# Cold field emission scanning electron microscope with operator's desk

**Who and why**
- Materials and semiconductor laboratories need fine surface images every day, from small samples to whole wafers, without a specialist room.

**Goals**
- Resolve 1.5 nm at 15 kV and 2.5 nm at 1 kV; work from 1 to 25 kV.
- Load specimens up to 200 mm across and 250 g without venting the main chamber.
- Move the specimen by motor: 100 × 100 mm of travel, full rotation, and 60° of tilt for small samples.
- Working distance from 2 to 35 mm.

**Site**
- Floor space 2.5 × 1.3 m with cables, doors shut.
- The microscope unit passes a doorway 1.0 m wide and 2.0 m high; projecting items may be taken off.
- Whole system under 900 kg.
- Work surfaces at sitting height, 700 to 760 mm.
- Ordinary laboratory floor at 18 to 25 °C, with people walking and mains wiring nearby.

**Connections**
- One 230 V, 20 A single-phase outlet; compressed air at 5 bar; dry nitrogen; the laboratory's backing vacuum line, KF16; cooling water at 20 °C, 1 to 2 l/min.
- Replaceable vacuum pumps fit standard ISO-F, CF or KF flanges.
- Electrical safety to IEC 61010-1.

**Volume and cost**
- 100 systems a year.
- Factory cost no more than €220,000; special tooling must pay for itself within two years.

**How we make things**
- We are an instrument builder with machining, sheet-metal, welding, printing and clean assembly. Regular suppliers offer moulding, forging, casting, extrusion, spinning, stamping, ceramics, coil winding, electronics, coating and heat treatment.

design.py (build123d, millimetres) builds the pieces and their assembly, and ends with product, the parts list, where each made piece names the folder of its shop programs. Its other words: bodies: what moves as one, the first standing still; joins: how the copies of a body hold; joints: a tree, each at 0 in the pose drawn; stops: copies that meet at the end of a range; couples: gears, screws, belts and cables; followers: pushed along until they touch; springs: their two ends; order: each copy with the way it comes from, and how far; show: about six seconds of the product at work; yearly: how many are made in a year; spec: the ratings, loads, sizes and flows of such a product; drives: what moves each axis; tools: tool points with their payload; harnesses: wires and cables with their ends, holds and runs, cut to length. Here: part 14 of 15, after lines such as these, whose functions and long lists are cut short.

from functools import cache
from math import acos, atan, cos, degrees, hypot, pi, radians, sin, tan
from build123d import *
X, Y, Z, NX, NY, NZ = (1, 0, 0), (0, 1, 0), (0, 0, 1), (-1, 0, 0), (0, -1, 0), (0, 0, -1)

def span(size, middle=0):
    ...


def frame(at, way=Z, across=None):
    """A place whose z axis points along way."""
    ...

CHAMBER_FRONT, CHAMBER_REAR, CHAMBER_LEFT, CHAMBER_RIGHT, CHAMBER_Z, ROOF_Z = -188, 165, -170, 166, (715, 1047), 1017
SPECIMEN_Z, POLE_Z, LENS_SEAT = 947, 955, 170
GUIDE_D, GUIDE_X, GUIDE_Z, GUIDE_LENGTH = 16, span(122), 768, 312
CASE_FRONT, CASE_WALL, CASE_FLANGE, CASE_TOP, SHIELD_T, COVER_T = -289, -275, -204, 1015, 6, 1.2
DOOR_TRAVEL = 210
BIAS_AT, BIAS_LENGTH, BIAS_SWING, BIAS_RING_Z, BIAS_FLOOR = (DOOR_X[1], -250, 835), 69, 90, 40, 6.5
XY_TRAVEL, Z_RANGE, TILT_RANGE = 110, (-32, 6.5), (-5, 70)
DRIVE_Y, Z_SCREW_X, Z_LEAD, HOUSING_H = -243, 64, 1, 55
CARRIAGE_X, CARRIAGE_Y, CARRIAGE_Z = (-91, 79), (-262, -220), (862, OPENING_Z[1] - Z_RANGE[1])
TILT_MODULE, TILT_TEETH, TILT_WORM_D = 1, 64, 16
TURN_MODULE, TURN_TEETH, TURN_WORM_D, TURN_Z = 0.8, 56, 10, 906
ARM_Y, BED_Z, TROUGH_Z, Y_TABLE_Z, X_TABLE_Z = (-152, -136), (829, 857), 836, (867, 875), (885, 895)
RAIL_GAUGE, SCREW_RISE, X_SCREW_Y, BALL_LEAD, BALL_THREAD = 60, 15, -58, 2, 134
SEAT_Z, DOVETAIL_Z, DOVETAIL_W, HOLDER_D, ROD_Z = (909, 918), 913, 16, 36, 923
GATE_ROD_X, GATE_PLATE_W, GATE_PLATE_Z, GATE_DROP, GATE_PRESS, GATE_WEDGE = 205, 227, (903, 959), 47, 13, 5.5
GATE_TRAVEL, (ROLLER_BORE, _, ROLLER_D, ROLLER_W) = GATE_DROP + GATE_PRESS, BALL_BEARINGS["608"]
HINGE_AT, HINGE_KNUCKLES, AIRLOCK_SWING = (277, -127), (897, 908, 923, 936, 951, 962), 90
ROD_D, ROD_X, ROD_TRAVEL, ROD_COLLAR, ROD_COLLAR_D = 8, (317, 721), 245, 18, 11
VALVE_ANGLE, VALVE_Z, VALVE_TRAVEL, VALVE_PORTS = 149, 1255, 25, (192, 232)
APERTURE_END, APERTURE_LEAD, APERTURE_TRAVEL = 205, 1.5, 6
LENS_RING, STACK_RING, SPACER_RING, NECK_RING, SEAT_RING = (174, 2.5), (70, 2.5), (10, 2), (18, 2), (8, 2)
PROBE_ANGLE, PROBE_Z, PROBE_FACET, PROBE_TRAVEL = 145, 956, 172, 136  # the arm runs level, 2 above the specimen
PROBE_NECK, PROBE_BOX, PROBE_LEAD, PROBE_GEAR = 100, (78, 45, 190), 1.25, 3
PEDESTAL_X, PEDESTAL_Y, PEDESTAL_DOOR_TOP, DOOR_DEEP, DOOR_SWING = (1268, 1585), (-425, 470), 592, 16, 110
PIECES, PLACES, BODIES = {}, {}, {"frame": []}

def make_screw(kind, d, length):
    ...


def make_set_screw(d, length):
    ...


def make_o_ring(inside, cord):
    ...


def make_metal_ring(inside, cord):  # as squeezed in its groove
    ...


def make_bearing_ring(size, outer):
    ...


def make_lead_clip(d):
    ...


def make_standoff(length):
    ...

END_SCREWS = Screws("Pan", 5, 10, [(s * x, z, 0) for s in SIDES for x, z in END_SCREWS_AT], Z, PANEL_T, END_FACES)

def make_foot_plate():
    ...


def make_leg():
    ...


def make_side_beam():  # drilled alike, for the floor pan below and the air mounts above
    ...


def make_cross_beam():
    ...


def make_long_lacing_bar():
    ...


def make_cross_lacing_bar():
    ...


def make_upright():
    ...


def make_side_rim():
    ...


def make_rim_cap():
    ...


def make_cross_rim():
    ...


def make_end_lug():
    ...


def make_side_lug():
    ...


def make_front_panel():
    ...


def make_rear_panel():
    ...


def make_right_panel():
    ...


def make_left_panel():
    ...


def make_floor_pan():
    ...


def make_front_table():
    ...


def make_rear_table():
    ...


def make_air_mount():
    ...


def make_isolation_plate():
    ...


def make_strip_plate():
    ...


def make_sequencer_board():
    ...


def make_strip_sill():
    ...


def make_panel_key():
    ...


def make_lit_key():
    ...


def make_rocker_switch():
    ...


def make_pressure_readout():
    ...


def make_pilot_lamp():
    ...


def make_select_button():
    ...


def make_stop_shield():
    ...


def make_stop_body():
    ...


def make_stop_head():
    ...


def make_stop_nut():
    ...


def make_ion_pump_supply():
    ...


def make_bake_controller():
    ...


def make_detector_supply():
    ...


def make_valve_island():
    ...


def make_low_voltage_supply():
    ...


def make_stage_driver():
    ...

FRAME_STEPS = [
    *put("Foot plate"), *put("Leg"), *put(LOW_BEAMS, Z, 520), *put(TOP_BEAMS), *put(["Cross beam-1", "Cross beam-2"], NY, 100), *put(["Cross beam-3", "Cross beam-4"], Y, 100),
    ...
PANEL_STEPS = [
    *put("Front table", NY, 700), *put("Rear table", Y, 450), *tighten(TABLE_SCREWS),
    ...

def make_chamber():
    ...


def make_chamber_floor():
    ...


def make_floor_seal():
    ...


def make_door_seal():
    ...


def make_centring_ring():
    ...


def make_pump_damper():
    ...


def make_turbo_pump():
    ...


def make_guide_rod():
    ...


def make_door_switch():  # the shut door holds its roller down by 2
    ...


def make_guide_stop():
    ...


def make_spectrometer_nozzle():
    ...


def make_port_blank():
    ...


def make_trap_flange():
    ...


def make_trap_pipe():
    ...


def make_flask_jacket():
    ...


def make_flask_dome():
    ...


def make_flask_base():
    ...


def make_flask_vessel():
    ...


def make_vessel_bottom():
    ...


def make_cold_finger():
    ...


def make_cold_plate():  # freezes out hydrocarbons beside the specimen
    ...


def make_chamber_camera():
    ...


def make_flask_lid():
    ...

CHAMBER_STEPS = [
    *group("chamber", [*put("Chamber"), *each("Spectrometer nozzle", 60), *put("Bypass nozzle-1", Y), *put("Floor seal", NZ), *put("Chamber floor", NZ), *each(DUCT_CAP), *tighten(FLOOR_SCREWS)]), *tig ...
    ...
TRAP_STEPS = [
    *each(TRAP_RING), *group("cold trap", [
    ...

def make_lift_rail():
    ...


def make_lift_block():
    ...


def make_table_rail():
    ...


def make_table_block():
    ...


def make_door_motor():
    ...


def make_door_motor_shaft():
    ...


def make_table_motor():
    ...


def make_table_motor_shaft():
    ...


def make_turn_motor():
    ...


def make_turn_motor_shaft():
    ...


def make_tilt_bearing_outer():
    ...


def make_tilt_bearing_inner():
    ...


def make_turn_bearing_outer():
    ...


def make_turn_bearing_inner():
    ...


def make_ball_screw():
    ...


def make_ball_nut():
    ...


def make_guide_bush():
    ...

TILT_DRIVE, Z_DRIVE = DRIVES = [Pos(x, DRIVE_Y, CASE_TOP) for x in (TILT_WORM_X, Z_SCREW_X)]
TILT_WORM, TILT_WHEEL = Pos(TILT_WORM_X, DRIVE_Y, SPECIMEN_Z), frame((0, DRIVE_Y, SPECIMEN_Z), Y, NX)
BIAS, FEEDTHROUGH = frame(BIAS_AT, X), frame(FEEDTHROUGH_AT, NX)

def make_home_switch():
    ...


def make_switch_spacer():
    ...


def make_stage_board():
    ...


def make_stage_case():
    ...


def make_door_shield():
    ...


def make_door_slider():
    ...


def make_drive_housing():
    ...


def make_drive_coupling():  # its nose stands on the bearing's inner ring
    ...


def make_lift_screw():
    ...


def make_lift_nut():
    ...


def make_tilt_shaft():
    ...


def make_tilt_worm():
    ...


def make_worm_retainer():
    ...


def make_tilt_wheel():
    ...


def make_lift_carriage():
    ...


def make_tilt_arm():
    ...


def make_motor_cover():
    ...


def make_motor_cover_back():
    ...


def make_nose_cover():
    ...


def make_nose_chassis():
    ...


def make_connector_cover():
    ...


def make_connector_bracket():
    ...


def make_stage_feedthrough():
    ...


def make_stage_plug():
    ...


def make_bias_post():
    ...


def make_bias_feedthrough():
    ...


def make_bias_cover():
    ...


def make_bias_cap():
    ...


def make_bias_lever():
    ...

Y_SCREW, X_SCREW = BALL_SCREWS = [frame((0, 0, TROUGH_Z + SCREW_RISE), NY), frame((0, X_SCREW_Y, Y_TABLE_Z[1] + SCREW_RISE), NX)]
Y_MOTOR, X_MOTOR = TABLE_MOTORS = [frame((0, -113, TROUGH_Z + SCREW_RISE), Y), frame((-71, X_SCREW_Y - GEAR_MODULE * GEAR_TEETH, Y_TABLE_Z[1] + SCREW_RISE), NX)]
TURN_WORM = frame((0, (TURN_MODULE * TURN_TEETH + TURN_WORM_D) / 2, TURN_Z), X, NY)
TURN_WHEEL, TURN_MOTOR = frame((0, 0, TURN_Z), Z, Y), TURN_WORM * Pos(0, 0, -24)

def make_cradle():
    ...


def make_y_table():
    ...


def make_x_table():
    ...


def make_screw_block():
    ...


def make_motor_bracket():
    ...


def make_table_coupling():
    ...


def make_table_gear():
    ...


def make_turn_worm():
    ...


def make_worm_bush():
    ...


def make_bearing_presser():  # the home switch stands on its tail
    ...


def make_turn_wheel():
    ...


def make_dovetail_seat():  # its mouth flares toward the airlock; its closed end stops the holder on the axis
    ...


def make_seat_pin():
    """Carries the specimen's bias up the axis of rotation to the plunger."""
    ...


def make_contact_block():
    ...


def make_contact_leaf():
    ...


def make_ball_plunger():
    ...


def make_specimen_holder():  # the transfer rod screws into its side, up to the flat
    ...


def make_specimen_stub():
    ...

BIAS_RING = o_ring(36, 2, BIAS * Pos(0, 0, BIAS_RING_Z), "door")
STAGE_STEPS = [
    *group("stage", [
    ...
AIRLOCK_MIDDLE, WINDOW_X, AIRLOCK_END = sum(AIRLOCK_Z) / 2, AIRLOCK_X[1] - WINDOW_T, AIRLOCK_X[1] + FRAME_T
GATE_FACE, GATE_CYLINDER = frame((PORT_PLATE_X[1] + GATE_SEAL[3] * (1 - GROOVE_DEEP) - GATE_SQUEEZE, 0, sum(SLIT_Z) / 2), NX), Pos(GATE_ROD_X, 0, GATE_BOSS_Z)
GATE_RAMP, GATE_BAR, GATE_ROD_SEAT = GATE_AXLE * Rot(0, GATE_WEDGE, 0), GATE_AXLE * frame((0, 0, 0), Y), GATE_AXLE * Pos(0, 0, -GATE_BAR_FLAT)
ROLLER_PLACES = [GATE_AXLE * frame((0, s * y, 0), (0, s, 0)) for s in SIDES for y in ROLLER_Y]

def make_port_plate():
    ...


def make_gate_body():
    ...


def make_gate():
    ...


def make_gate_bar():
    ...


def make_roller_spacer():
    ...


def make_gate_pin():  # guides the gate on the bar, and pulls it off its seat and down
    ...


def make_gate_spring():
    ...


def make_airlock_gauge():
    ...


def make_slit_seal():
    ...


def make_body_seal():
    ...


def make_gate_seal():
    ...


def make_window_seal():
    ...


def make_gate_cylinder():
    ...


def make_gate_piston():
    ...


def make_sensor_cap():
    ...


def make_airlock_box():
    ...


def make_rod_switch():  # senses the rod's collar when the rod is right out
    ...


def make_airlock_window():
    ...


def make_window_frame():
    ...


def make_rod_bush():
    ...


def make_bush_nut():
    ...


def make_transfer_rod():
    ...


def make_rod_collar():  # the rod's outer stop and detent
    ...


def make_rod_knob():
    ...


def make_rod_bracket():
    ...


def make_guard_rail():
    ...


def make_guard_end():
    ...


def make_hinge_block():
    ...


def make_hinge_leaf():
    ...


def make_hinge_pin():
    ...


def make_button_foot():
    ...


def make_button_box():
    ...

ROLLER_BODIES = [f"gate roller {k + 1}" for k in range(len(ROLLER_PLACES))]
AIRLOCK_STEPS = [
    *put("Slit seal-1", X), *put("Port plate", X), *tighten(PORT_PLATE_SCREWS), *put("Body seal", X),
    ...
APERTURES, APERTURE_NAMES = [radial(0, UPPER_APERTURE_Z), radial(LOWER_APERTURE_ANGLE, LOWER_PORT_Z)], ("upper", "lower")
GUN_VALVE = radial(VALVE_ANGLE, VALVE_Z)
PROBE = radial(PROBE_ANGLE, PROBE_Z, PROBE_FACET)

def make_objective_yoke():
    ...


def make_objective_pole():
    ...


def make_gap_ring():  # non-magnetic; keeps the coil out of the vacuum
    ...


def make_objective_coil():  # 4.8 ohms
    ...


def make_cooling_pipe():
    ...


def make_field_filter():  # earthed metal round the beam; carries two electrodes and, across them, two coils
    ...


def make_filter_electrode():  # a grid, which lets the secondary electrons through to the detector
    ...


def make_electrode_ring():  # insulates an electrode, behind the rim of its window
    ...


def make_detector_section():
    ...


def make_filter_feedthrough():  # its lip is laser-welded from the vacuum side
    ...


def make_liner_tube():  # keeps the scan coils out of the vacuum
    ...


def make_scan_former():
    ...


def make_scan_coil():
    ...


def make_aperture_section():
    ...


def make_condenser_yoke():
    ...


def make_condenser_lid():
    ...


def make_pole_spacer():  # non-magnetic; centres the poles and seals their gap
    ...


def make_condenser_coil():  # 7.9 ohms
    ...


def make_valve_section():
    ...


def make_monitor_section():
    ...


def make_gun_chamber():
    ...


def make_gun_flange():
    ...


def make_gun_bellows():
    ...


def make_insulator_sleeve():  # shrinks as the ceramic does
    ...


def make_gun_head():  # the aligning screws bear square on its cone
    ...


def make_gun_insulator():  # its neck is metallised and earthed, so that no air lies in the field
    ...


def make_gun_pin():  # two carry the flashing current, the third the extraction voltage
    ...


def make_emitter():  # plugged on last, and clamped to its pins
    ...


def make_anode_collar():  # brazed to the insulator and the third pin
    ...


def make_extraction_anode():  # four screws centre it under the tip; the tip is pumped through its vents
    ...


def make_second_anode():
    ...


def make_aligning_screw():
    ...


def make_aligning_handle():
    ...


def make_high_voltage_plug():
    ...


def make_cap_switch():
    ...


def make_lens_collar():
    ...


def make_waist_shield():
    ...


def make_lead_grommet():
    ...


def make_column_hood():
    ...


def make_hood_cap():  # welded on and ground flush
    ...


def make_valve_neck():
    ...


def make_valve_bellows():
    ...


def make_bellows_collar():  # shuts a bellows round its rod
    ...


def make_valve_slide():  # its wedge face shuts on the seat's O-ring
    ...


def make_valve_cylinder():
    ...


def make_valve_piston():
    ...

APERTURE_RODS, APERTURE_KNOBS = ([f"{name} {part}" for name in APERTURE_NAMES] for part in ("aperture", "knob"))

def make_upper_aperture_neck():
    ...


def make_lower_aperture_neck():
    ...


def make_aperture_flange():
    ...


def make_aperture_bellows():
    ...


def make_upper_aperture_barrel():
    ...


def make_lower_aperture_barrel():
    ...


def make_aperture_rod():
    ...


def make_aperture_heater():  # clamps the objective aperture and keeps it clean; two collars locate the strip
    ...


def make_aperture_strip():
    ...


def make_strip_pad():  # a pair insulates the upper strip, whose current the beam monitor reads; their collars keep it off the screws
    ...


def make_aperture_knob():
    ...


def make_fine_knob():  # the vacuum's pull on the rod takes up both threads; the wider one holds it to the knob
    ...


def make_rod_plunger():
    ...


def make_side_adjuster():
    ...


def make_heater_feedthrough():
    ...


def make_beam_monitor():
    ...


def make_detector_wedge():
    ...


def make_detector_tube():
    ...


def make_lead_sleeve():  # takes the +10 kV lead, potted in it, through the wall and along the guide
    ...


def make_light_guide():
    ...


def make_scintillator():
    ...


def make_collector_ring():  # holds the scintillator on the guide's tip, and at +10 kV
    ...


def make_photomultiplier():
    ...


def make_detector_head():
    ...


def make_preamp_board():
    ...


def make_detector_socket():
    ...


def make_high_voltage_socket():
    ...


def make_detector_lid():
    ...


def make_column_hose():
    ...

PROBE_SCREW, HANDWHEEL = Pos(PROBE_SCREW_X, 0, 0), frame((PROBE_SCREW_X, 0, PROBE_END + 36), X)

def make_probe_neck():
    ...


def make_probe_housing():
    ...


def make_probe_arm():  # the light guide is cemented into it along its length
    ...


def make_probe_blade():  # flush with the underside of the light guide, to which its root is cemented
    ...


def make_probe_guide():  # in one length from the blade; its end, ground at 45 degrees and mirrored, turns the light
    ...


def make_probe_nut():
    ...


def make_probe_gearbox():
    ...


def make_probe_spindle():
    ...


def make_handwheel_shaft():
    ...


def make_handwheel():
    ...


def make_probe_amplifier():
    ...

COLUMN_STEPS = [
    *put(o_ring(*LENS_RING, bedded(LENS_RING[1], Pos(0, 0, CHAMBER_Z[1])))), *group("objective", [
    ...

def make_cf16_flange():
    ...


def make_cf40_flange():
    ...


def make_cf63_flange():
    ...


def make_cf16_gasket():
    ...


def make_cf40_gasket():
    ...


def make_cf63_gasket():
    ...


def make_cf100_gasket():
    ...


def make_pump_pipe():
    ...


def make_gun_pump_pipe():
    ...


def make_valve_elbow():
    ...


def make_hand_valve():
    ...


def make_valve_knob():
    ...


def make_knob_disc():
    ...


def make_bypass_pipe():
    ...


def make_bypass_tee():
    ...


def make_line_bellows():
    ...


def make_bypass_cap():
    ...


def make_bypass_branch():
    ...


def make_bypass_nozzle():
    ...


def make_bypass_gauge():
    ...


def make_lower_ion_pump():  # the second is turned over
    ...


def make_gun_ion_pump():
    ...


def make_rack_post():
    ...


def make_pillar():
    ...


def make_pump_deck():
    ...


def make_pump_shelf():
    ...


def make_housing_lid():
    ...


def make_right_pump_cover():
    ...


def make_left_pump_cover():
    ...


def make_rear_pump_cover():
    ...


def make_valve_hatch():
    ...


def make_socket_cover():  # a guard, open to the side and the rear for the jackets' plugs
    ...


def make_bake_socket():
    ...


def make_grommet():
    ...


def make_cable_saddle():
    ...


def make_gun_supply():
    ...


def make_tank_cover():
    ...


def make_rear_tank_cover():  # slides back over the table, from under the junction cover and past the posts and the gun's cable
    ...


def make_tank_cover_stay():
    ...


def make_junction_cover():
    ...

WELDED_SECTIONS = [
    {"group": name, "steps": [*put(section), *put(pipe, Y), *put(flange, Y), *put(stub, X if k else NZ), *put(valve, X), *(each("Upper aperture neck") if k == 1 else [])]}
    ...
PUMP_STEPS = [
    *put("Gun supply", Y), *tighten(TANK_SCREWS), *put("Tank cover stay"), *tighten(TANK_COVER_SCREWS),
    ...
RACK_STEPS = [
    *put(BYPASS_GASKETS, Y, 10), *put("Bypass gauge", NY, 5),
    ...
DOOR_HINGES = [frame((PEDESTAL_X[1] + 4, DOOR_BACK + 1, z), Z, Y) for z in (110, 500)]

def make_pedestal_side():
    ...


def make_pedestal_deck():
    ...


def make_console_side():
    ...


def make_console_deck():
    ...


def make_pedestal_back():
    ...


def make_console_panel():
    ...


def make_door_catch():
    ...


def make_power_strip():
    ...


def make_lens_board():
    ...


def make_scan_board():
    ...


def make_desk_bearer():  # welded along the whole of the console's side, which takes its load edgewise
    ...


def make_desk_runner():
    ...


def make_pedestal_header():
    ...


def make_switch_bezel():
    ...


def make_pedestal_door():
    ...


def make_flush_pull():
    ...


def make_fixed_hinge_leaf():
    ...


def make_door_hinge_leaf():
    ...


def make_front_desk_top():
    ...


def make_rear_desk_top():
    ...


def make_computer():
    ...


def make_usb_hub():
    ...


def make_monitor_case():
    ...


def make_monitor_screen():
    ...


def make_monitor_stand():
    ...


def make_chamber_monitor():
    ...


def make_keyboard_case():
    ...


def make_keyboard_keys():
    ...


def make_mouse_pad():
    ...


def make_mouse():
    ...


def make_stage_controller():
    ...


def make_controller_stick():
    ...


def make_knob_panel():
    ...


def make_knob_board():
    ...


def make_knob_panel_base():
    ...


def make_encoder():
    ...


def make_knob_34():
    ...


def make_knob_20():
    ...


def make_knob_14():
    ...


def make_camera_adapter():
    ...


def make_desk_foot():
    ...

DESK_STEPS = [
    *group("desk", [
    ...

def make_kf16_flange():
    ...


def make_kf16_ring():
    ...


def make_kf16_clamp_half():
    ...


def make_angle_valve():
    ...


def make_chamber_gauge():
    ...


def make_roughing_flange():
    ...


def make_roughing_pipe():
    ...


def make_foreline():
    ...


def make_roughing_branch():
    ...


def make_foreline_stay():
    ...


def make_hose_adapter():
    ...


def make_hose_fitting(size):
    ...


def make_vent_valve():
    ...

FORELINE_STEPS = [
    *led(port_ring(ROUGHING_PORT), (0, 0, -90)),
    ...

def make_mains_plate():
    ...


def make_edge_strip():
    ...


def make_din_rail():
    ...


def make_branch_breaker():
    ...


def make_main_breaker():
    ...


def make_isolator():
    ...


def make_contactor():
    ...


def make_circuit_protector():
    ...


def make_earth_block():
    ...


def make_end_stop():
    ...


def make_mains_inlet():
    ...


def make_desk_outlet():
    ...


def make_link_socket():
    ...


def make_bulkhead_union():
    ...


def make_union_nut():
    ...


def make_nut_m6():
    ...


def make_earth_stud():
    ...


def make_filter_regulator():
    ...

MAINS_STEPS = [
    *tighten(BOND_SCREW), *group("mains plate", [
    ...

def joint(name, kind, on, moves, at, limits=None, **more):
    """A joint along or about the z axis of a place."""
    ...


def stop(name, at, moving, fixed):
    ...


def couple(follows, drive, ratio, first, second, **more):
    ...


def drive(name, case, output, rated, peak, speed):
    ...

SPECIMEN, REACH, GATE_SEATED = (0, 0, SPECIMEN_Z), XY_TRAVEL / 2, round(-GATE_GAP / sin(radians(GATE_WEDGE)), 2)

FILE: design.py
JOINTS = [
    joint("door", "slide", "frame", "door", frame((0, CHAMBER_FRONT, GUIDE_Z), NY), [0, DOOR_TRAVEL]),
    joint("stage z", "slide", "door", "z carriage", frame((0, CASE_WALL, SPECIMEN_Z)), Z_RANGE),
    joint("tilt", "hinge", "z carriage", "cradle", frame((0, CARRIAGE_Y[1], SPECIMEN_Z), NY), TILT_RANGE),
    joint("stage y", "slide", "cradle", "y table", frame((0, 0, BED_Z[1]), Y), span(XY_TRAVEL)),
    joint("stage x", "slide", "y table", "x table", frame((0, 0, Y_TABLE_Z[1]), X), span(XY_TRAVEL)),
    joint("rotation", "hinge", "x table", "turntable", TURN_WHEEL, span(360)),
    joint("z screw", "hinge", "door", "z screw", Z_DRIVE),
    joint("tilt worm", "hinge", "z carriage", "tilt worm", TILT_WORM),
    joint("tilt shaft", "hinge", "door", "tilt shaft", TILT_DRIVE),
    joint("y screw", "hinge", "cradle", "y screw", Y_SCREW),
    joint("x screw", "hinge", "y table", "x screw", X_SCREW),
    joint("x motor", "hinge", "y table", "x motor", X_MOTOR),
    joint("turn worm", "hinge", "x table", "turn worm", TURN_WORM),
    joint("gate", "slide", "frame", "gate bar", GATE_CYLINDER, [-GATE_TRAVEL, 0]),
    joint("gate lift", "slide", "gate bar", "gate", GATE_RAMP, [GATE_SEATED, GATE_PRESS]),
    *[joint(body, "hinge", "gate bar", body, at) for body, at in zip(ROLLER_BODIES, ROLLER_PLACES)],
    joint("airlock", "hinge", "frame", "airlock", frame((*HINGE_AT, AIRLOCK_MIDDLE), NZ), [0, AIRLOCK_SWING]),
    joint("rod", "turn-slide", "airlock", "rod", frame((WINDOW_X, 0, ROD_Z), NX), [0, ROD_TRAVEL], after={"gate": -GATE_TRAVEL}),
    joint("gun valve", "slide", "frame", "gun valve", GUN_VALVE, [-VALVE_TRAVEL, 0]),
    *[joint(name, "slide", "frame", name, at, [0, APERTURE_TRAVEL]) for name, at in zip(APERTURE_RODS, APERTURES)],
    *[joint(name, "hinge", "frame", name, at, [-360 * APERTURE_TRAVEL / APERTURE_LEAD, 0]) for name, at in zip(APERTURE_KNOBS, APERTURES)],
    joint("probe", "slide", "frame", "probe", PROBE, [-PROBE_TRAVEL, 0]),
    joint("probe screw", "hinge", "frame", "probe screw", PROBE * PROBE_SCREW),
    joint("handwheel", "hinge", "frame", "handwheel", PROBE * HANDWHEEL, [0, 360 * PROBE_TRAVEL / PROBE_LEAD / PROBE_GEAR]),
    joint("bias cover", "hinge", "door", "bias cover", BIAS, [-BIAS_SWING, 0], holds_by=[*BIAS_RING, "Bias cover-1"]),
    joint("stop button", "slide", "frame", "stop head", PLACES["Stop head"][0], [-5, 0]),
    joint("pedestal door", "hinge", "frame", "pedestal door", DOOR_HINGES[0], [0, DOOR_SWING], holds_by="hand"),
]
STOPS = [
    stop("door", 0, "Stage case-1", "Chamber-1"), stop("door", DOOR_TRAVEL, "Guide bush-1", "Guide stop-1"),
    *[stop("stage z", z, "Lift carriage-1", "Stage case-1") for z in Z_RANGE],
    stop("stage y", -REACH, "Y table-1", "Screw block-1"), stop("stage y", REACH, "Y table-1", "Screw block-2"),
    stop("stage x", -REACH, "X table-1", "Screw block-3"), stop("stage x", REACH, "X table-1", "Screw block-4"),
    *[stop("gate", at, "Gate piston-1", "Gate cylinder-1") for at in (-GATE_TRAVEL, 0)],
    stop("gate lift", GATE_SEATED, "Gate-1", "Port plate-1"), stop("gate lift", GATE_PRESS, "Gate pin-1", "Gate bar-1"),
    stop("airlock", 0, "Airlock box-1", "Gate body-1"), stop("airlock", AIRLOCK_SWING, "Hinge leaf-1", "Hinge block-1"),
    stop("rod.slide", 0, "Rod collar-1", "Rod bush-1"), stop("rod.slide", ROD_TRAVEL, "Rod knob-1", "Rod bracket-1"),
    *[stop("gun valve", at, "Valve piston-1", "Valve cylinder-1") for at in (-VALVE_TRAVEL, 0)],
    *[stop(name, at, f"Aperture rod-{k + 1}", f"Side adjuster-{k + 1}") for k, name in enumerate(APERTURE_RODS) for at in (0, APERTURE_TRAVEL)],
    *[stop("probe", at, "Probe nut-1", "Probe housing-1") for at in (-PROBE_TRAVEL, 0)],
    *[stop("bias cover", at, "Bias lever-1", "Bias post-1") for at in (-BIAS_SWING, 0)],
    stop("stop button", -5, "Stop head-1", "Stop body-1"), stop("pedestal door", 0, "Pedestal door-1", "Door catch-1"), stop("pedestal door", DOOR_SWING, "Door hinge leaf-1", "Fixed hinge leaf-1"),
]
COUPLES = [
    couple("z screw", "stage z", -360 / Z_LEAD, "Lift screw-1", "Lift nut-1"),
    couple("tilt worm", "tilt", TILT_TEETH, "Tilt worm-1", "Tilt wheel-1"),
    couple("tilt shaft", "tilt worm", 1, "Tilt shaft-1", "Tilt worm-1"),
    couple("y screw", "stage y", 360 / BALL_LEAD, "Ball screw-1", "Ball nut-1", unit=True),
    couple("x screw", "stage x", 360 / BALL_LEAD, "Ball screw-2", "Ball nut-2", unit=True),
    couple("x motor", "x screw", -1, "Table gear-2", "Table gear-1"),
    couple("turn worm", "rotation", TURN_TEETH, "Turn worm-1", "Turn wheel-1"),
    *[couple(bar, knob, -APERTURE_LEAD / 360, f"Aperture rod-{k + 1}", f"Fine knob-{k + 1}") for k, (bar, knob) in enumerate(zip(APERTURE_RODS, APERTURE_KNOBS))],
    couple("probe screw", "handwheel", PROBE_GEAR, "Probe spindle-1", "Handwheel shaft-1", unit=True),
    couple("probe", "probe screw", -PROBE_LEAD / 360, "Probe nut-1", "Probe spindle-1"),
]
# Rated is half a stepper's holding torque through its gearing: worms and the lift screw at 0.35 and 0.18, ball screws at 0.9. Cylinders at 5 bar.
DRIVE_LIST = [
    drive("stage z", "Door motor-2", "Door motor shaft-2", 300, 600, 2),
    drive("tilt", "Door motor-1", "Door motor shaft-1", 6, 12, 10),
    drive("stage y", "Table motor-1", "Table motor shaft-1", 80, 160, 10),
    drive("stage x", "Table motor-2", "Table motor shaft-2", 75, 150, 10),
    drive("rotation", "Turn motor-1", "Turn motor shaft-1", 0.15, 0.3, 30),
    drive("gate", "Gate cylinder-1", "Gate piston-1", 200, 240, 50),
    drive("gun valve", "Valve cylinder-1", "Valve piston-1", 450, 900, 50),
]
ORDER = [*FRAME_STEPS, *PUMP_STEPS, *CHAMBER_STEPS, *FORELINE_STEPS, *MAINS_STEPS, *WELDED_SECTIONS, *COLUMN_STEPS, *RACK_STEPS, *TRAP_STEPS, *STAGE_STEPS, *AIRLOCK_STEPS, *PANEL_STEPS, *DESK_STEPS]


def placed(name, piece):
    return [place * piece for place in PLACES[name]]


if __name__ == "__main__":
    assembly = Compound(children=[
        *placed("Foot plate", make_foot_plate()),  # Foot plate
        *placed("Leg", make_leg()),  # Leg
        *placed("Side beam", make_side_beam()),  # Side beam
        *placed("Cross beam", make_cross_beam()),  # Cross beam
        *placed("Upright", make_upright()),  # Upright
        *placed("Side rim", make_side_rim()),  # Side rim
        *placed("Rim cap", make_rim_cap()),  # Rim cap
        *placed("Cross rim", make_cross_rim()),  # Cross rim
        *placed("End lug", make_end_lug()),  # End lug
        *placed("Side lug", make_side_lug()),  # Side lug
        *placed("Front panel", make_front_panel()),  # Front panel
        *placed("Rear panel", make_rear_panel()),  # Rear panel
        *placed("Right panel", make_right_panel()),  # Right panel
        *placed("Left panel", make_left_panel()),  # Left panel
        *placed("Floor pan", make_floor_pan()),  # Floor pan
        *placed("Front table", make_front_table()),  # Front table
        *placed("Rear table", make_rear_table()),  # Rear table
        *placed("Air mount", make_air_mount()),  # Air mount
        *placed("Isolation plate", make_isolation_plate()),  # Isolation plate
        *placed("Strip plate", make_strip_plate()),  # Strip plate
        *placed("Strip sill", make_strip_sill()),  # Strip sill
        *placed("Rocker switch", make_rocker_switch()),  # Rocker switch
        *placed("Panel key", make_panel_key()),  # Panel key
        *placed("Lit key", make_lit_key()),  # Lit key
        *placed("Pressure readout", make_pressure_readout()),  # Pressure readout
        *placed("Pilot lamp", make_pilot_lamp()),  # Pilot lamp
        *placed("Select button", make_select_button()),  # Select button
        *placed("Stop shield", make_stop_shield()),  # Stop shield
        *placed("Stop body", make_stop_body()),  # Stop body
        *placed("Stop head", make_stop_head()),  # Stop head
        *placed("Stop nut", make_stop_nut()),  # Stop nut
        *placed("Ion pump supply", make_ion_pump_supply()),  # Ion pump supply
        *placed("Bake controller", make_bake_controller()),  # Bake controller
        *placed("Valve island", make_valve_island()),  # Valve island
        *placed("Stage driver", make_stage_driver()),  # Stage driver
        *placed("Detector supply", make_detector_supply()),  # Detector supply
        *placed("Chamber", make_chamber()),  # Chamber
        *placed("Chamber floor", make_chamber_floor()),  # Chamber floor
        *placed("Floor seal", make_floor_seal()),  # Floor seal
        *placed("Door seal", make_door_seal()),  # Door seal
        *placed("Centring ring", make_centring_ring()),  # Centring ring
        *placed("Pump damper", make_pump_damper()),  # Pump damper
        *placed("Turbo pump", make_turbo_pump()),  # Turbo pump
        *placed("Guide rod", make_guide_rod()),  # Guide rod
        *placed("Guide stop", make_guide_stop()),  # Guide stop
        *placed("Door switch", make_door_switch()),  # Door switch
        *placed("Spectrometer nozzle", make_spectrometer_nozzle()),  # Spectrometer nozzle
        *placed("Port blank", make_port_blank()),  # Port blank
        *placed("Trap flange", make_trap_flange()),  # Trap flange
        *placed("Trap pipe", make_trap_pipe()),  # Trap pipe
        *placed("Flask jacket", make_flask_jacket()),  # Flask jacket
        *placed("Flask dome", make_flask_dome()),  # Flask dome
        *placed("Flask base", make_flask_base()),  # Flask base
        *placed("Flask vessel", make_flask_vessel()),  # Flask vessel
        *placed("Vessel bottom", make_vessel_bottom()),  # Vessel bottom
        *placed("Cold finger", make_cold_finger()),  # Cold finger
        *placed("Cold plate", make_cold_plate()),  # Cold plate
        *placed("Chamber camera", make_chamber_camera()),  # Chamber camera
        *placed("Flask lid", make_flask_lid()),  # Flask lid
        *placed("Stage case", make_stage_case()),  # Stage case
        *placed("Door shield", make_door_shield()),  # Door shield
        *placed("Door slider", make_door_slider()),  # Door slider
        *placed("Guide bush", make_guide_bush()),  # Guide bush
        *placed("Lift rail", make_lift_rail()),  # Lift rail
        *placed("Lift block", make_lift_block()),  # Lift block
        *placed("Lift carriage", make_lift_carriage()),  # Lift carriage
        *placed("Lift nut", make_lift_nut()),  # Lift nut
        *placed("Lift screw", make_lift_screw()),  # Lift screw
        *placed("Tilt shaft", make_tilt_shaft()),  # Tilt shaft
        *placed("Tilt worm", make_tilt_worm()),  # Tilt worm
        *placed("Worm retainer", make_worm_retainer()),  # Worm retainer
        *placed("Tilt wheel", make_tilt_wheel()),  # Tilt wheel
        *placed("Tilt bearing outer", make_tilt_bearing_outer()),  # Tilt bearing outer
        *placed("Tilt bearing inner", make_tilt_bearing_inner()),  # Tilt bearing inner
        *placed("Drive housing", make_drive_housing()),  # Drive housing
        *placed("Drive coupling", make_drive_coupling()),  # Drive coupling
        *placed("Door motor", make_door_motor()),  # Door motor
        *placed("Door motor shaft", make_door_motor_shaft()),  # Door motor shaft
        *placed("Tilt arm", make_tilt_arm()),  # Tilt arm
        *placed("Cradle", make_cradle()),  # Cradle
        *placed("Table rail", make_table_rail()),  # Table rail
        *placed("Table block", make_table_block()),  # Table block
        *placed("Ball screw", make_ball_screw()),  # Ball screw
        *placed("Ball nut", make_ball_nut()),  # Ball nut
        *placed("Screw block", make_screw_block()),  # Screw block
        *placed("Motor bracket", make_motor_bracket()),  # Motor bracket
        *placed("Table motor", make_table_motor()),  # Table motor
        *placed("Table motor shaft", make_table_motor_shaft()),  # Table motor shaft
        *placed("Table coupling", make_table_coupling()),  # Table coupling
        *placed("Table gear", make_table_gear()),  # Table gear
        *placed("Y table", make_y_table()),  # Y table
        *placed("X table", make_x_table()),  # X table
        *placed("Turn bearing outer", make_turn_bearing_outer()),  # Turn bearing outer
        *placed("Turn bearing inner", make_turn_bearing_inner()),  # Turn bearing inner
        *placed("Bearing presser", make_bearing_presser()),  # Bearing presser
        *placed("Turn wheel", make_turn_wheel()),  # Turn wheel
        *placed("Turn worm", make_turn_worm()),  # Turn worm
        *placed("Worm bush", make_worm_bush()),  # Worm bush
        *placed("Turn motor", make_turn_motor()),  # Turn motor
        *placed("Turn motor shaft", make_turn_motor_shaft()),  # Turn motor shaft
        *placed("Dovetail seat", make_dovetail_seat()),  # Dovetail seat
        *placed("Ball plunger", make_ball_plunger()),  # Ball plunger
        *placed("Specimen holder", make_specimen_holder()),  # Specimen holder
        *placed("Specimen stub", make_specimen_stub()),  # Specimen stub
        *placed("Motor cover", make_motor_cover()),  # Motor cover
        *placed("Motor cover back", make_motor_cover_back()),  # Motor cover back
        *placed("Nose cover", make_nose_cover()),  # Nose cover
        *placed("Nose chassis", make_nose_chassis()),  # Nose chassis
        *placed("Connector cover", make_connector_cover()),  # Connector cover
        *placed("Connector bracket", make_connector_bracket()),  # Connector bracket
        *placed("Stage feedthrough", make_stage_feedthrough()),  # Stage feedthrough
        *placed("Stage plug", make_stage_plug()),  # Stage plug
        *placed("Bias post", make_bias_post()),  # Bias post
        *placed("Bias feedthrough", make_bias_feedthrough()),  # Bias feedthrough
        *placed("Bias cap", make_bias_cap()),  # Bias cap
        *placed("Bias cover", make_bias_cover()),  # Bias cover
        *placed("Bias lever", make_bias_lever()),  # Bias lever
        *placed("Slit seal", make_slit_seal()),  # Slit seal
        *placed("Port plate", make_port_plate()),  # Port plate
        *placed("Body seal", make_body_seal()),  # Body seal
        *placed("Gate body", make_gate_body()),  # Gate body
        *placed("Gate", make_gate()),  # Gate
        *placed("Gate bar", make_gate_bar()),  # Gate bar
        *placed("Roller spacer", make_roller_spacer()),  # Roller spacer
        *placed("Gate pin", make_gate_pin()),  # Gate pin
        *placed("Gate spring", make_gate_spring()),  # Gate spring
        *placed("Airlock gauge", make_airlock_gauge()),  # Airlock gauge
        *placed("Gate seal", make_gate_seal()),  # Gate seal
        *placed("Gate cylinder", make_gate_cylinder()),  # Gate cylinder
        *placed("Gate piston", make_gate_piston()),  # Gate piston
        *placed("Sensor cap", make_sensor_cap()),  # Sensor cap
        *placed("Airlock box", make_airlock_box()),  # Airlock box
        *placed("Window seal", make_window_seal()),  # Window seal
        *placed("Airlock window", make_airlock_window()),  # Airlock window
        *placed("Window frame", make_window_frame()),  # Window frame
        *placed("Rod bush", make_rod_bush()),  # Rod bush
        *placed("Bush nut", make_bush_nut()),  # Bush nut
        *placed("Transfer rod", make_transfer_rod()),  # Transfer rod
        *placed("Rod collar", make_rod_collar()),  # Rod collar
        *placed("Rod knob", make_rod_knob()),  # Rod knob
        *placed("Rod bracket", make_rod_bracket()),  # Rod bracket
        *placed("Guard rail", make_guard_rail()),  # Guard rail
        *placed("Guard end", make_guard_end()),  # Guard end
        *placed("Hinge block", make_hinge_block()),  # Hinge block
        *placed("Hinge leaf", make_hinge_leaf()),  # Hinge leaf
        *placed("Hinge pin", make_hinge_pin()),  # Hinge pin
        *placed("Button foot", make_button_foot()),  # Button foot
        *placed("Button box", make_button_box()),  # Button box
        *placed("Objective yoke", make_objective_yoke()),  # Objective yoke
        *placed("Objective pole", make_objective_pole()),  # Objective pole
        *placed("Gap ring", make_gap_ring()),  # Gap ring
        *placed("Objective coil", make_objective_coil()),  # Objective coil
        *placed("Cooling pipe", make_cooling_pipe()),  # Cooling pipe
        *placed("Field filter", make_field_filter()),  # Field filter
        *placed("Filter electrode", make_filter_electrode()),  # Filter electrode
        *placed("Electrode ring", make_electrode_ring()),  # Electrode ring
        *placed("Detector section", make_detector_section()),  # Detector section
        *placed("Filter feedthrough", make_filter_feedthrough()),  # Filter feedthrough
        *placed("Liner tube", make_liner_tube()),  # Liner tube
        *placed("Scan former", make_scan_former()),  # Scan former
        *placed("Scan coil", make_scan_coil()),  # Scan coil
        *placed("Aperture section", make_aperture_section()),  # Aperture section
        *placed("Condenser yoke", make_condenser_yoke()),  # Condenser yoke
        *placed("Condenser lid", make_condenser_lid()),  # Condenser lid
        *placed("Pole spacer", make_pole_spacer()),  # Pole spacer
        *placed("Condenser coil", make_condenser_coil()),  # Condenser coil
        *placed("Valve section", make_valve_section()),  # Valve section
        *placed("Monitor section", make_monitor_section()),  # Monitor section
        *placed("Gun chamber", make_gun_chamber()),  # Gun chamber
        *placed("Gun flange", make_gun_flange()),  # Gun flange
        *placed("Gun bellows", make_gun_bellows()),  # Gun bellows
        *placed("Gun head", make_gun_head()),  # Gun head
        *placed("Gun insulator", make_gun_insulator()),  # Gun insulator
        *placed("Insulator sleeve", make_insulator_sleeve()),  # Insulator sleeve
        *placed("Gun pin", make_gun_pin()),  # Gun pin
        *placed("Emitter", make_emitter()),  # Emitter
        *placed("Anode collar", make_anode_collar()),  # Anode collar
        *placed("Extraction anode", make_extraction_anode()),  # Extraction anode
        *placed("Second anode", make_second_anode()),  # Second anode
        *placed("Aligning screw", make_aligning_screw()),  # Aligning screw
        *placed("Aligning handle", make_aligning_handle()),  # Aligning handle
        *placed("High voltage plug", make_high_voltage_plug()),  # High voltage plug
        *placed("Cap switch", make_cap_switch()),  # Cap switch
        *placed("Lens collar", make_lens_collar()),  # Lens collar
        *placed("Waist shield", make_waist_shield()),  # Waist shield
        *placed("Lead grommet", make_lead_grommet()),  # Lead grommet
        *placed("Column hood", make_column_hood()),  # Column hood
        *placed("Hood cap", make_hood_cap()),  # Hood cap
        *placed("Valve neck", make_valve_neck()),  # Valve neck
        *placed("Valve slide", make_valve_slide()),  # Valve slide
        *placed("Valve bellows", make_valve_bellows()),  # Valve bellows
        *placed("Bellows collar", make_bellows_collar()),  # Bellows collar
        *placed("Valve cylinder", make_valve_cylinder()),  # Valve cylinder
        *placed("Valve piston", make_valve_piston()),  # Valve piston
        *placed("Upper aperture neck", make_upper_aperture_neck()),  # Upper aperture neck
        *placed("Lower aperture neck", make_lower_aperture_neck()),  # Lower aperture neck
        *placed("Aperture flange", make_aperture_flange()),  # Aperture flange
        *placed("Aperture bellows", make_aperture_bellows()),  # Aperture bellows
        *placed("Upper aperture barrel", make_upper_aperture_barrel()),  # Upper aperture barrel
        *placed("Lower aperture barrel", make_lower_aperture_barrel()),  # Lower aperture barrel
        *placed("Aperture rod", make_aperture_rod()),  # Aperture rod
        *placed("Aperture strip", make_aperture_strip()),  # Aperture strip
        *placed("Strip pad", make_strip_pad()),  # Strip pad
        *placed("Aperture heater", make_aperture_heater()),  # Aperture heater
        *placed("Aperture knob", make_aperture_knob()),  # Aperture knob
        *placed("Fine knob", make_fine_knob()),  # Fine knob
        *placed("Side adjuster", make_side_adjuster()),  # Side adjuster
        *placed("Rod plunger", make_rod_plunger()),  # Rod plunger
        *placed("Heater feedthrough", make_heater_feedthrough()),  # Heater feedthrough
        *placed("Beam monitor", make_beam_monitor()),  # Beam monitor
        *placed("Detector wedge", make_detector_wedge()),  # Detector wedge
        *placed("Detector tube", make_detector_tube()),  # Detector tube
        *placed("Light guide", make_light_guide()),  # Light guide
        *placed("Scintillator", make_scintillator()),  # Scintillator
        *placed("Collector ring", make_collector_ring()),  # Collector ring
        *placed("Preamp board", make_preamp_board()),  # Preamp board
        *placed("Photomultiplier", make_photomultiplier()),
        *placed("Detector head", make_detector_head()),  # Detector head
        *placed("Detector socket", make_detector_socket()),  # Detector socket
        *placed("High voltage socket", make_high_voltage_socket()),  # High voltage socket
        *placed("Lead sleeve", make_lead_sleeve()),  # Lead sleeve
        *placed("Detector lid", make_detector_lid()),  # Detector lid
        *placed("Column hose", make_column_hose()),  # Column hose
        *placed("Probe neck", make_probe_neck()),  # Probe neck
        *placed("Probe housing", make_probe_housing()),  # Probe housing
        *placed("Probe arm", make_probe_arm()),  # Probe arm
        *placed("Probe guide", make_probe_guide()),  # Probe guide
        *placed("Probe blade", make_probe_blade()),  # Probe blade
        *placed("Probe nut", make_probe_nut()),  # Probe nut
        *placed("Probe gearbox", make_probe_gearbox()),  # Probe gearbox
        *placed("Probe spindle", make_probe_spindle()),  # Probe spindle
        *placed("Handwheel shaft", make_handwheel_shaft()),  # Handwheel shaft
        *placed("Handwheel", make_handwheel()),  # Handwheel
        *placed("Probe amplifier", make_probe_amplifier()),  # Probe amplifier
        *placed("CF16 flange", make_cf16_flange()),  # CF16 flange
        *placed("CF40 flange", make_cf40_flange()),  # CF40 flange
        *placed("CF63 flange", make_cf63_flange()),  # CF63 flange
        *placed("CF16 gasket", make_cf16_gasket()),  # CF16 gasket
        *placed("CF40 gasket", make_cf40_gasket()),  # CF40 gasket
        *placed("CF63 gasket", make_cf63_gasket()),  # CF63 gasket
        *placed("CF100 gasket", make_cf100_gasket()),  # CF100 gasket
        *placed("Pump pipe", make_pump_pipe()),  # Pump pipe
        *placed("Gun pump pipe", make_gun_pump_pipe()),  # Gun pump pipe
        *placed("Valve elbow", make_valve_elbow()),  # Valve elbow
        *placed("Hand valve", make_hand_valve()),  # Hand valve
        *placed("Valve knob", make_valve_knob()),  # Valve knob
        *placed("Knob disc", make_knob_disc()),  # Knob disc
        *placed("Bypass pipe", make_bypass_pipe()),  # Bypass pipe
        *placed("Bypass tee", make_bypass_tee()),  # Bypass tee
        *placed("Line bellows", make_line_bellows()),  # Line bellows
        *placed("Bypass cap", make_bypass_cap()),  # Bypass cap
        *placed("Bypass branch", make_bypass_branch()),  # Bypass branch
        *placed("Bypass nozzle", make_bypass_nozzle()),  # Bypass nozzle
        *placed("Bypass gauge", make_bypass_gauge()),  # Bypass gauge
        *placed("Lower ion pump", make_lower_ion_pump()),  # Lower ion pump
        *placed("Gun ion pump", make_gun_ion_pump()),  # Gun ion pump
        *placed("Rack post", make_rack_post()),  # Rack post
        *placed("Pillar", make_pillar()),  # Pillar
        *placed("Pump deck", make_pump_deck()),  # Pump deck
        *placed("Pump shelf", make_pump_shelf()),  # Pump shelf
        *placed("Housing lid", make_housing_lid()),  # Housing lid
        *placed("Right pump cover", make_right_pump_cover()),  # Right pump cover
        *placed("Left pump cover", make_left_pump_cover()),  # Left pump cover
        *placed("Rear pump cover", make_rear_pump_cover()),  # Rear pump cover
        *placed("Valve hatch", make_valve_hatch()),  # Valve hatch
        *placed("Socket cover", make_socket_cover()),  # Socket cover
        *placed("Bake socket", make_bake_socket()),  # Bake socket
        *placed("Grommet", make_grommet()),  # Grommet
        *placed("Cable saddle", make_cable_saddle()),  # Cable saddle
        *placed("Gun supply", make_gun_supply()),  # Gun supply

        *placed("Tank cover", make_tank_cover()),  # Tank cover
        *placed("Rear tank cover", make_rear_tank_cover()),  # Rear tank cover
        *placed("Tank cover stay", make_tank_cover_stay()),  # Tank cover stay
        *placed("Junction cover", make_junction_cover()),  # Junction cover
        *placed("Pedestal side", make_pedestal_side()),  # Pedestal side
        *placed("Pedestal deck", make_pedestal_deck()),  # Pedestal deck
        *placed("Console side", make_console_side()),  # Console side
        *placed("Console deck", make_console_deck()),  # Console deck
        *placed("Pedestal back", make_pedestal_back()),  # Pedestal back
        *placed("Console panel", make_console_panel()),  # Console panel
        *placed("Desk bearer", make_desk_bearer()),  # Desk bearer
        *placed("Desk runner", make_desk_runner()),  # Desk runner
        *placed("Pedestal header", make_pedestal_header()),  # Pedestal header
        *placed("Switch bezel", make_switch_bezel()),  # Switch bezel
        *placed("Pedestal door", make_pedestal_door()),  # Pedestal door
        *placed("Flush pull", make_flush_pull()),  # Flush pull
        *placed("Fixed hinge leaf", make_fixed_hinge_leaf()),  # Fixed hinge leaf
        *placed("Door hinge leaf", make_door_hinge_leaf()),  # Door hinge leaf
        *placed("Desk foot", make_desk_foot()),  # Desk foot
        *placed("Front desk top", make_front_desk_top()),  # Front desk top
        *placed("Rear desk top", make_rear_desk_top()),  # Rear desk top
        *placed("Computer", make_computer()),  # Computer
        *placed("USB hub", make_usb_hub()),  # USB hub
        *placed("Power strip", make_power_strip()),  # Power strip
        *placed("Door catch", make_door_catch()),  # Door catch
        *placed("Lens board", make_lens_board()),  # Lens board
        *placed("Scan board", make_scan_board()),  # Scan board
        *placed("Monitor case", make_monitor_case()),  # Monitor case
        *placed("Monitor screen", make_monitor_screen()),  # Monitor screen
        *placed("Monitor stand", make_monitor_stand()),  # Monitor stand
        *placed("Chamber monitor", make_chamber_monitor()),  # Chamber monitor
        *placed("Keyboard case", make_keyboard_case()),  # Keyboard case
        *placed("Keyboard keys", make_keyboard_keys()),  # Keyboard keys
        *placed("Mouse pad", make_mouse_pad()),  # Mouse pad
        *placed("Mouse", make_mouse()),  # Mouse
        *placed("Stage controller", make_stage_controller()),  # Stage controller
        *placed("Controller stick", make_controller_stick()),  # Controller stick
        *placed("Knob panel", make_knob_panel()),  # Knob panel
        *placed("Knob panel base", make_knob_panel_base()),  # Knob panel base
        *placed("Knob board", make_knob_board()),  # Knob board
        *placed("Encoder", make_encoder()),  # Encoder
        *placed("Knob 34", make_knob_34()),  # Knob 34
        *placed("Knob 20", make_knob_20()),  # Knob 20
        *placed("Knob 14", make_knob_14()),  # Knob 14
        *placed("Camera adapter", make_camera_adapter()),  # Camera adapter
        *placed("Roughing flange", make_roughing_flange()),  # Roughing flange
        *placed("Roughing pipe", make_roughing_pipe()),  # Roughing pipe
        *placed("Roughing branch", make_roughing_branch()),  # Roughing branch
        *placed("Foreline", make_foreline()),  # Foreline
        *placed("Foreline stay", make_foreline_stay()),  # Foreline stay
        *placed("KF16 flange", make_kf16_flange()),  # KF16 flange
        *placed("KF16 ring", make_kf16_ring()),  # KF16 ring
        *placed("KF16 clamp half", make_kf16_clamp_half()),  # KF16 clamp half
        *placed("Angle valve", make_angle_valve()),  # Angle valve
        *placed("Chamber gauge", make_chamber_gauge()),  # Chamber gauge
        *placed("Long lacing bar", make_long_lacing_bar()),  # Long lacing bar
        *placed("Cross lacing bar", make_cross_lacing_bar()),  # Cross lacing bar
        *placed("Sequencer board", make_sequencer_board()),  # Sequencer board
        *placed("Low voltage supply", make_low_voltage_supply()),  # Low voltage supply
        *placed("Home switch", make_home_switch()),  # Home switch
        *placed("Switch spacer", make_switch_spacer()),  # Switch spacer
        *placed("Stage board", make_stage_board()),  # Stage board
        *placed("Seat pin", make_seat_pin()),  # Seat pin
        *placed("Contact block", make_contact_block()),  # Contact block
        *placed("Contact leaf", make_contact_leaf()),  # Contact leaf
        *placed("Rod switch", make_rod_switch()),  # Rod switch
        *placed("Hose adapter", make_hose_adapter()),  # Hose adapter
        *placed("Vent valve", make_vent_valve()),  # Vent valve
        *placed("Mains plate", make_mains_plate()),  # Mains plate
        *placed("Edge strip", make_edge_strip()),  # Edge strip
        *placed("Din rail", make_din_rail()),  # Din rail
        *placed("Isolator", make_isolator()),  # Isolator
        *placed("Main breaker", make_main_breaker()),  # Main breaker
        *placed("Branch breaker", make_branch_breaker()),  # Branch breaker
        *placed("Contactor", make_contactor()),  # Contactor
        *placed("Circuit protector", make_circuit_protector()),  # Circuit protector
        *placed("Earth block", make_earth_block()),  # Earth block
        *placed("End stop", make_end_stop()),  # End stop
        *placed("Mains inlet", make_mains_inlet()),  # Mains inlet
        *placed("Desk outlet", make_desk_outlet()),  # Desk outlet
        *placed("Link socket", make_link_socket()),  # Link socket
        *placed("Bulkhead union", make_bulkhead_union()),  # Bulkhead union
        *placed("Union nut", make_union_nut()),  # Union nut
        *placed("Earth stud", make_earth_stud()),  # Earth stud
        *placed("Nut M6", make_nut_m6()),  # Nut M6
        *placed("Filter regulator", make_filter_regulator()),  # Filter regulator
        *placed("Hose fitting 4", make_hose_fitting(4)),  # Hose fitting 4
        *placed("Hose fitting 6", make_hose_fitting(6)),  # Hose fitting 6
        *placed("Hose fitting 10", make_hose_fitting(10)),  # Hose fitting 10
        *placed("Lead clip 3", make_lead_clip(3)),  # Lead clip 3
        *placed("Lead clip 4", make_lead_clip(4)),  # Lead clip 4
        *placed("Standoff 3x12", make_standoff(12)),  # Standoff 3x12
        *placed("Bearing 608 inner", make_bearing_ring("608", False)),  # Bearing 608 inner
        *placed("Bearing 608 outer", make_bearing_ring("608", True)),  # Bearing 608 outer
        *placed("Bearing 686 inner", make_bearing_ring("686", False)),  # Bearing 686 inner
        *placed("Bearing 686 outer", make_bearing_ring("686", True)),  # Bearing 686 outer
        *placed("Bearing 6801 inner", make_bearing_ring("6801", False)),  # Bearing 6801 inner
        *placed("Bearing 6801 outer", make_bearing_ring("6801", True)),  # Bearing 6801 outer
        *placed("Cap screw 2x5", make_screw("Cap", 2, 5)),  # Cap screw 2x5
        *placed("Cap screw 2.5x5", make_screw("Cap", 2.5, 5)),  # Cap screw 2.5x5
        *placed("Cap screw 3x8", make_screw("Cap", 3, 8)),  # Cap screw 3x8
        *placed("Cap screw 3x10", make_screw("Cap", 3, 10)),  # Cap screw 3x10
        *placed("Cap screw 3x30", make_screw("Cap", 3, 30)),  # Cap screw 3x30
        *placed("Cap screw 4x12", make_screw("Cap", 4, 12)),  # Cap screw 4x12
        *placed("Cap screw 4x16", make_screw("Cap", 4, 16)),  # Cap screw 4x16
        *placed("Cap screw 4x20", make_screw("Cap", 4, 20)),  # Cap screw 4x20
        *placed("Cap screw 4x100", make_screw("Cap", 4, 100)),  # Cap screw 4x100
        *placed("Cap screw 5x16", make_screw("Cap", 5, 16)),  # Cap screw 5x16
        *placed("Cap screw 6x20", make_screw("Cap", 6, 20)),  # Cap screw 6x20
        *placed("Cap screw 6x40", make_screw("Cap", 6, 40)),  # Cap screw 6x40
        *placed("Cap screw 8x30", make_screw("Cap", 8, 30)),  # Cap screw 8x30
        *placed("Cap screw 10x55", make_screw("Cap", 10, 55)),  # Cap screw 10x55
        *placed("O ring 8x2", make_o_ring(8, 2)),  # O ring 8x2
        *placed("O ring 10x2", make_o_ring(10, 2)),  # O ring 10x2
        *placed("Metal ring 10", make_metal_ring(*SPACER_RING)),  # Metal ring 10
        *placed("O ring 14x2", make_o_ring(14, 2)),  # O ring 14x2
        *placed("O ring 16x1.5", make_o_ring(16, 1.5)),  # O ring 16x1.5
        *placed("O ring 36x2", make_o_ring(36, 2)),  # O ring 36x2
        *placed("O ring 28x2.5", make_o_ring(28, 2.5)),  # O ring 28x2.5
        *placed("Metal ring 70", make_metal_ring(*STACK_RING)),  # Metal ring 70
        *placed("Metal ring 18", make_metal_ring(*NECK_RING)),  # Metal ring 18
        *placed("O ring 174x2.5", make_o_ring(174, 2.5)),  # O ring 174x2.5
        *placed("Pan screw 3x6", make_screw("Pan", 3, 6)),  # Pan screw 3x6
        *placed("Pan screw 4x8", make_screw("Pan", 4, 8)),  # Pan screw 4x8
        *placed("Pan screw 5x10", make_screw("Pan", 5, 10)),  # Pan screw 5x10
        *placed("Vented screw 3x6", make_screw("Vented", 3, 6)),  # Vented screw 3x6
        *placed("Set screw 3x3", make_set_screw(3, 3)),  # Set screw 3x3
        *placed("Set screw 4x8", make_set_screw(4, 8)),  # Set screw 4x8
        *placed("Tapping screw 2.9x9.5", make_screw("Tapping", 2.9, 9.5)),  # Tapping screw 2.9x9.5
        *placed("Tapping screw 4.2x16", make_screw("Tapping", 4.2, 16)),  # Tapping screw 4.2x16
    ])
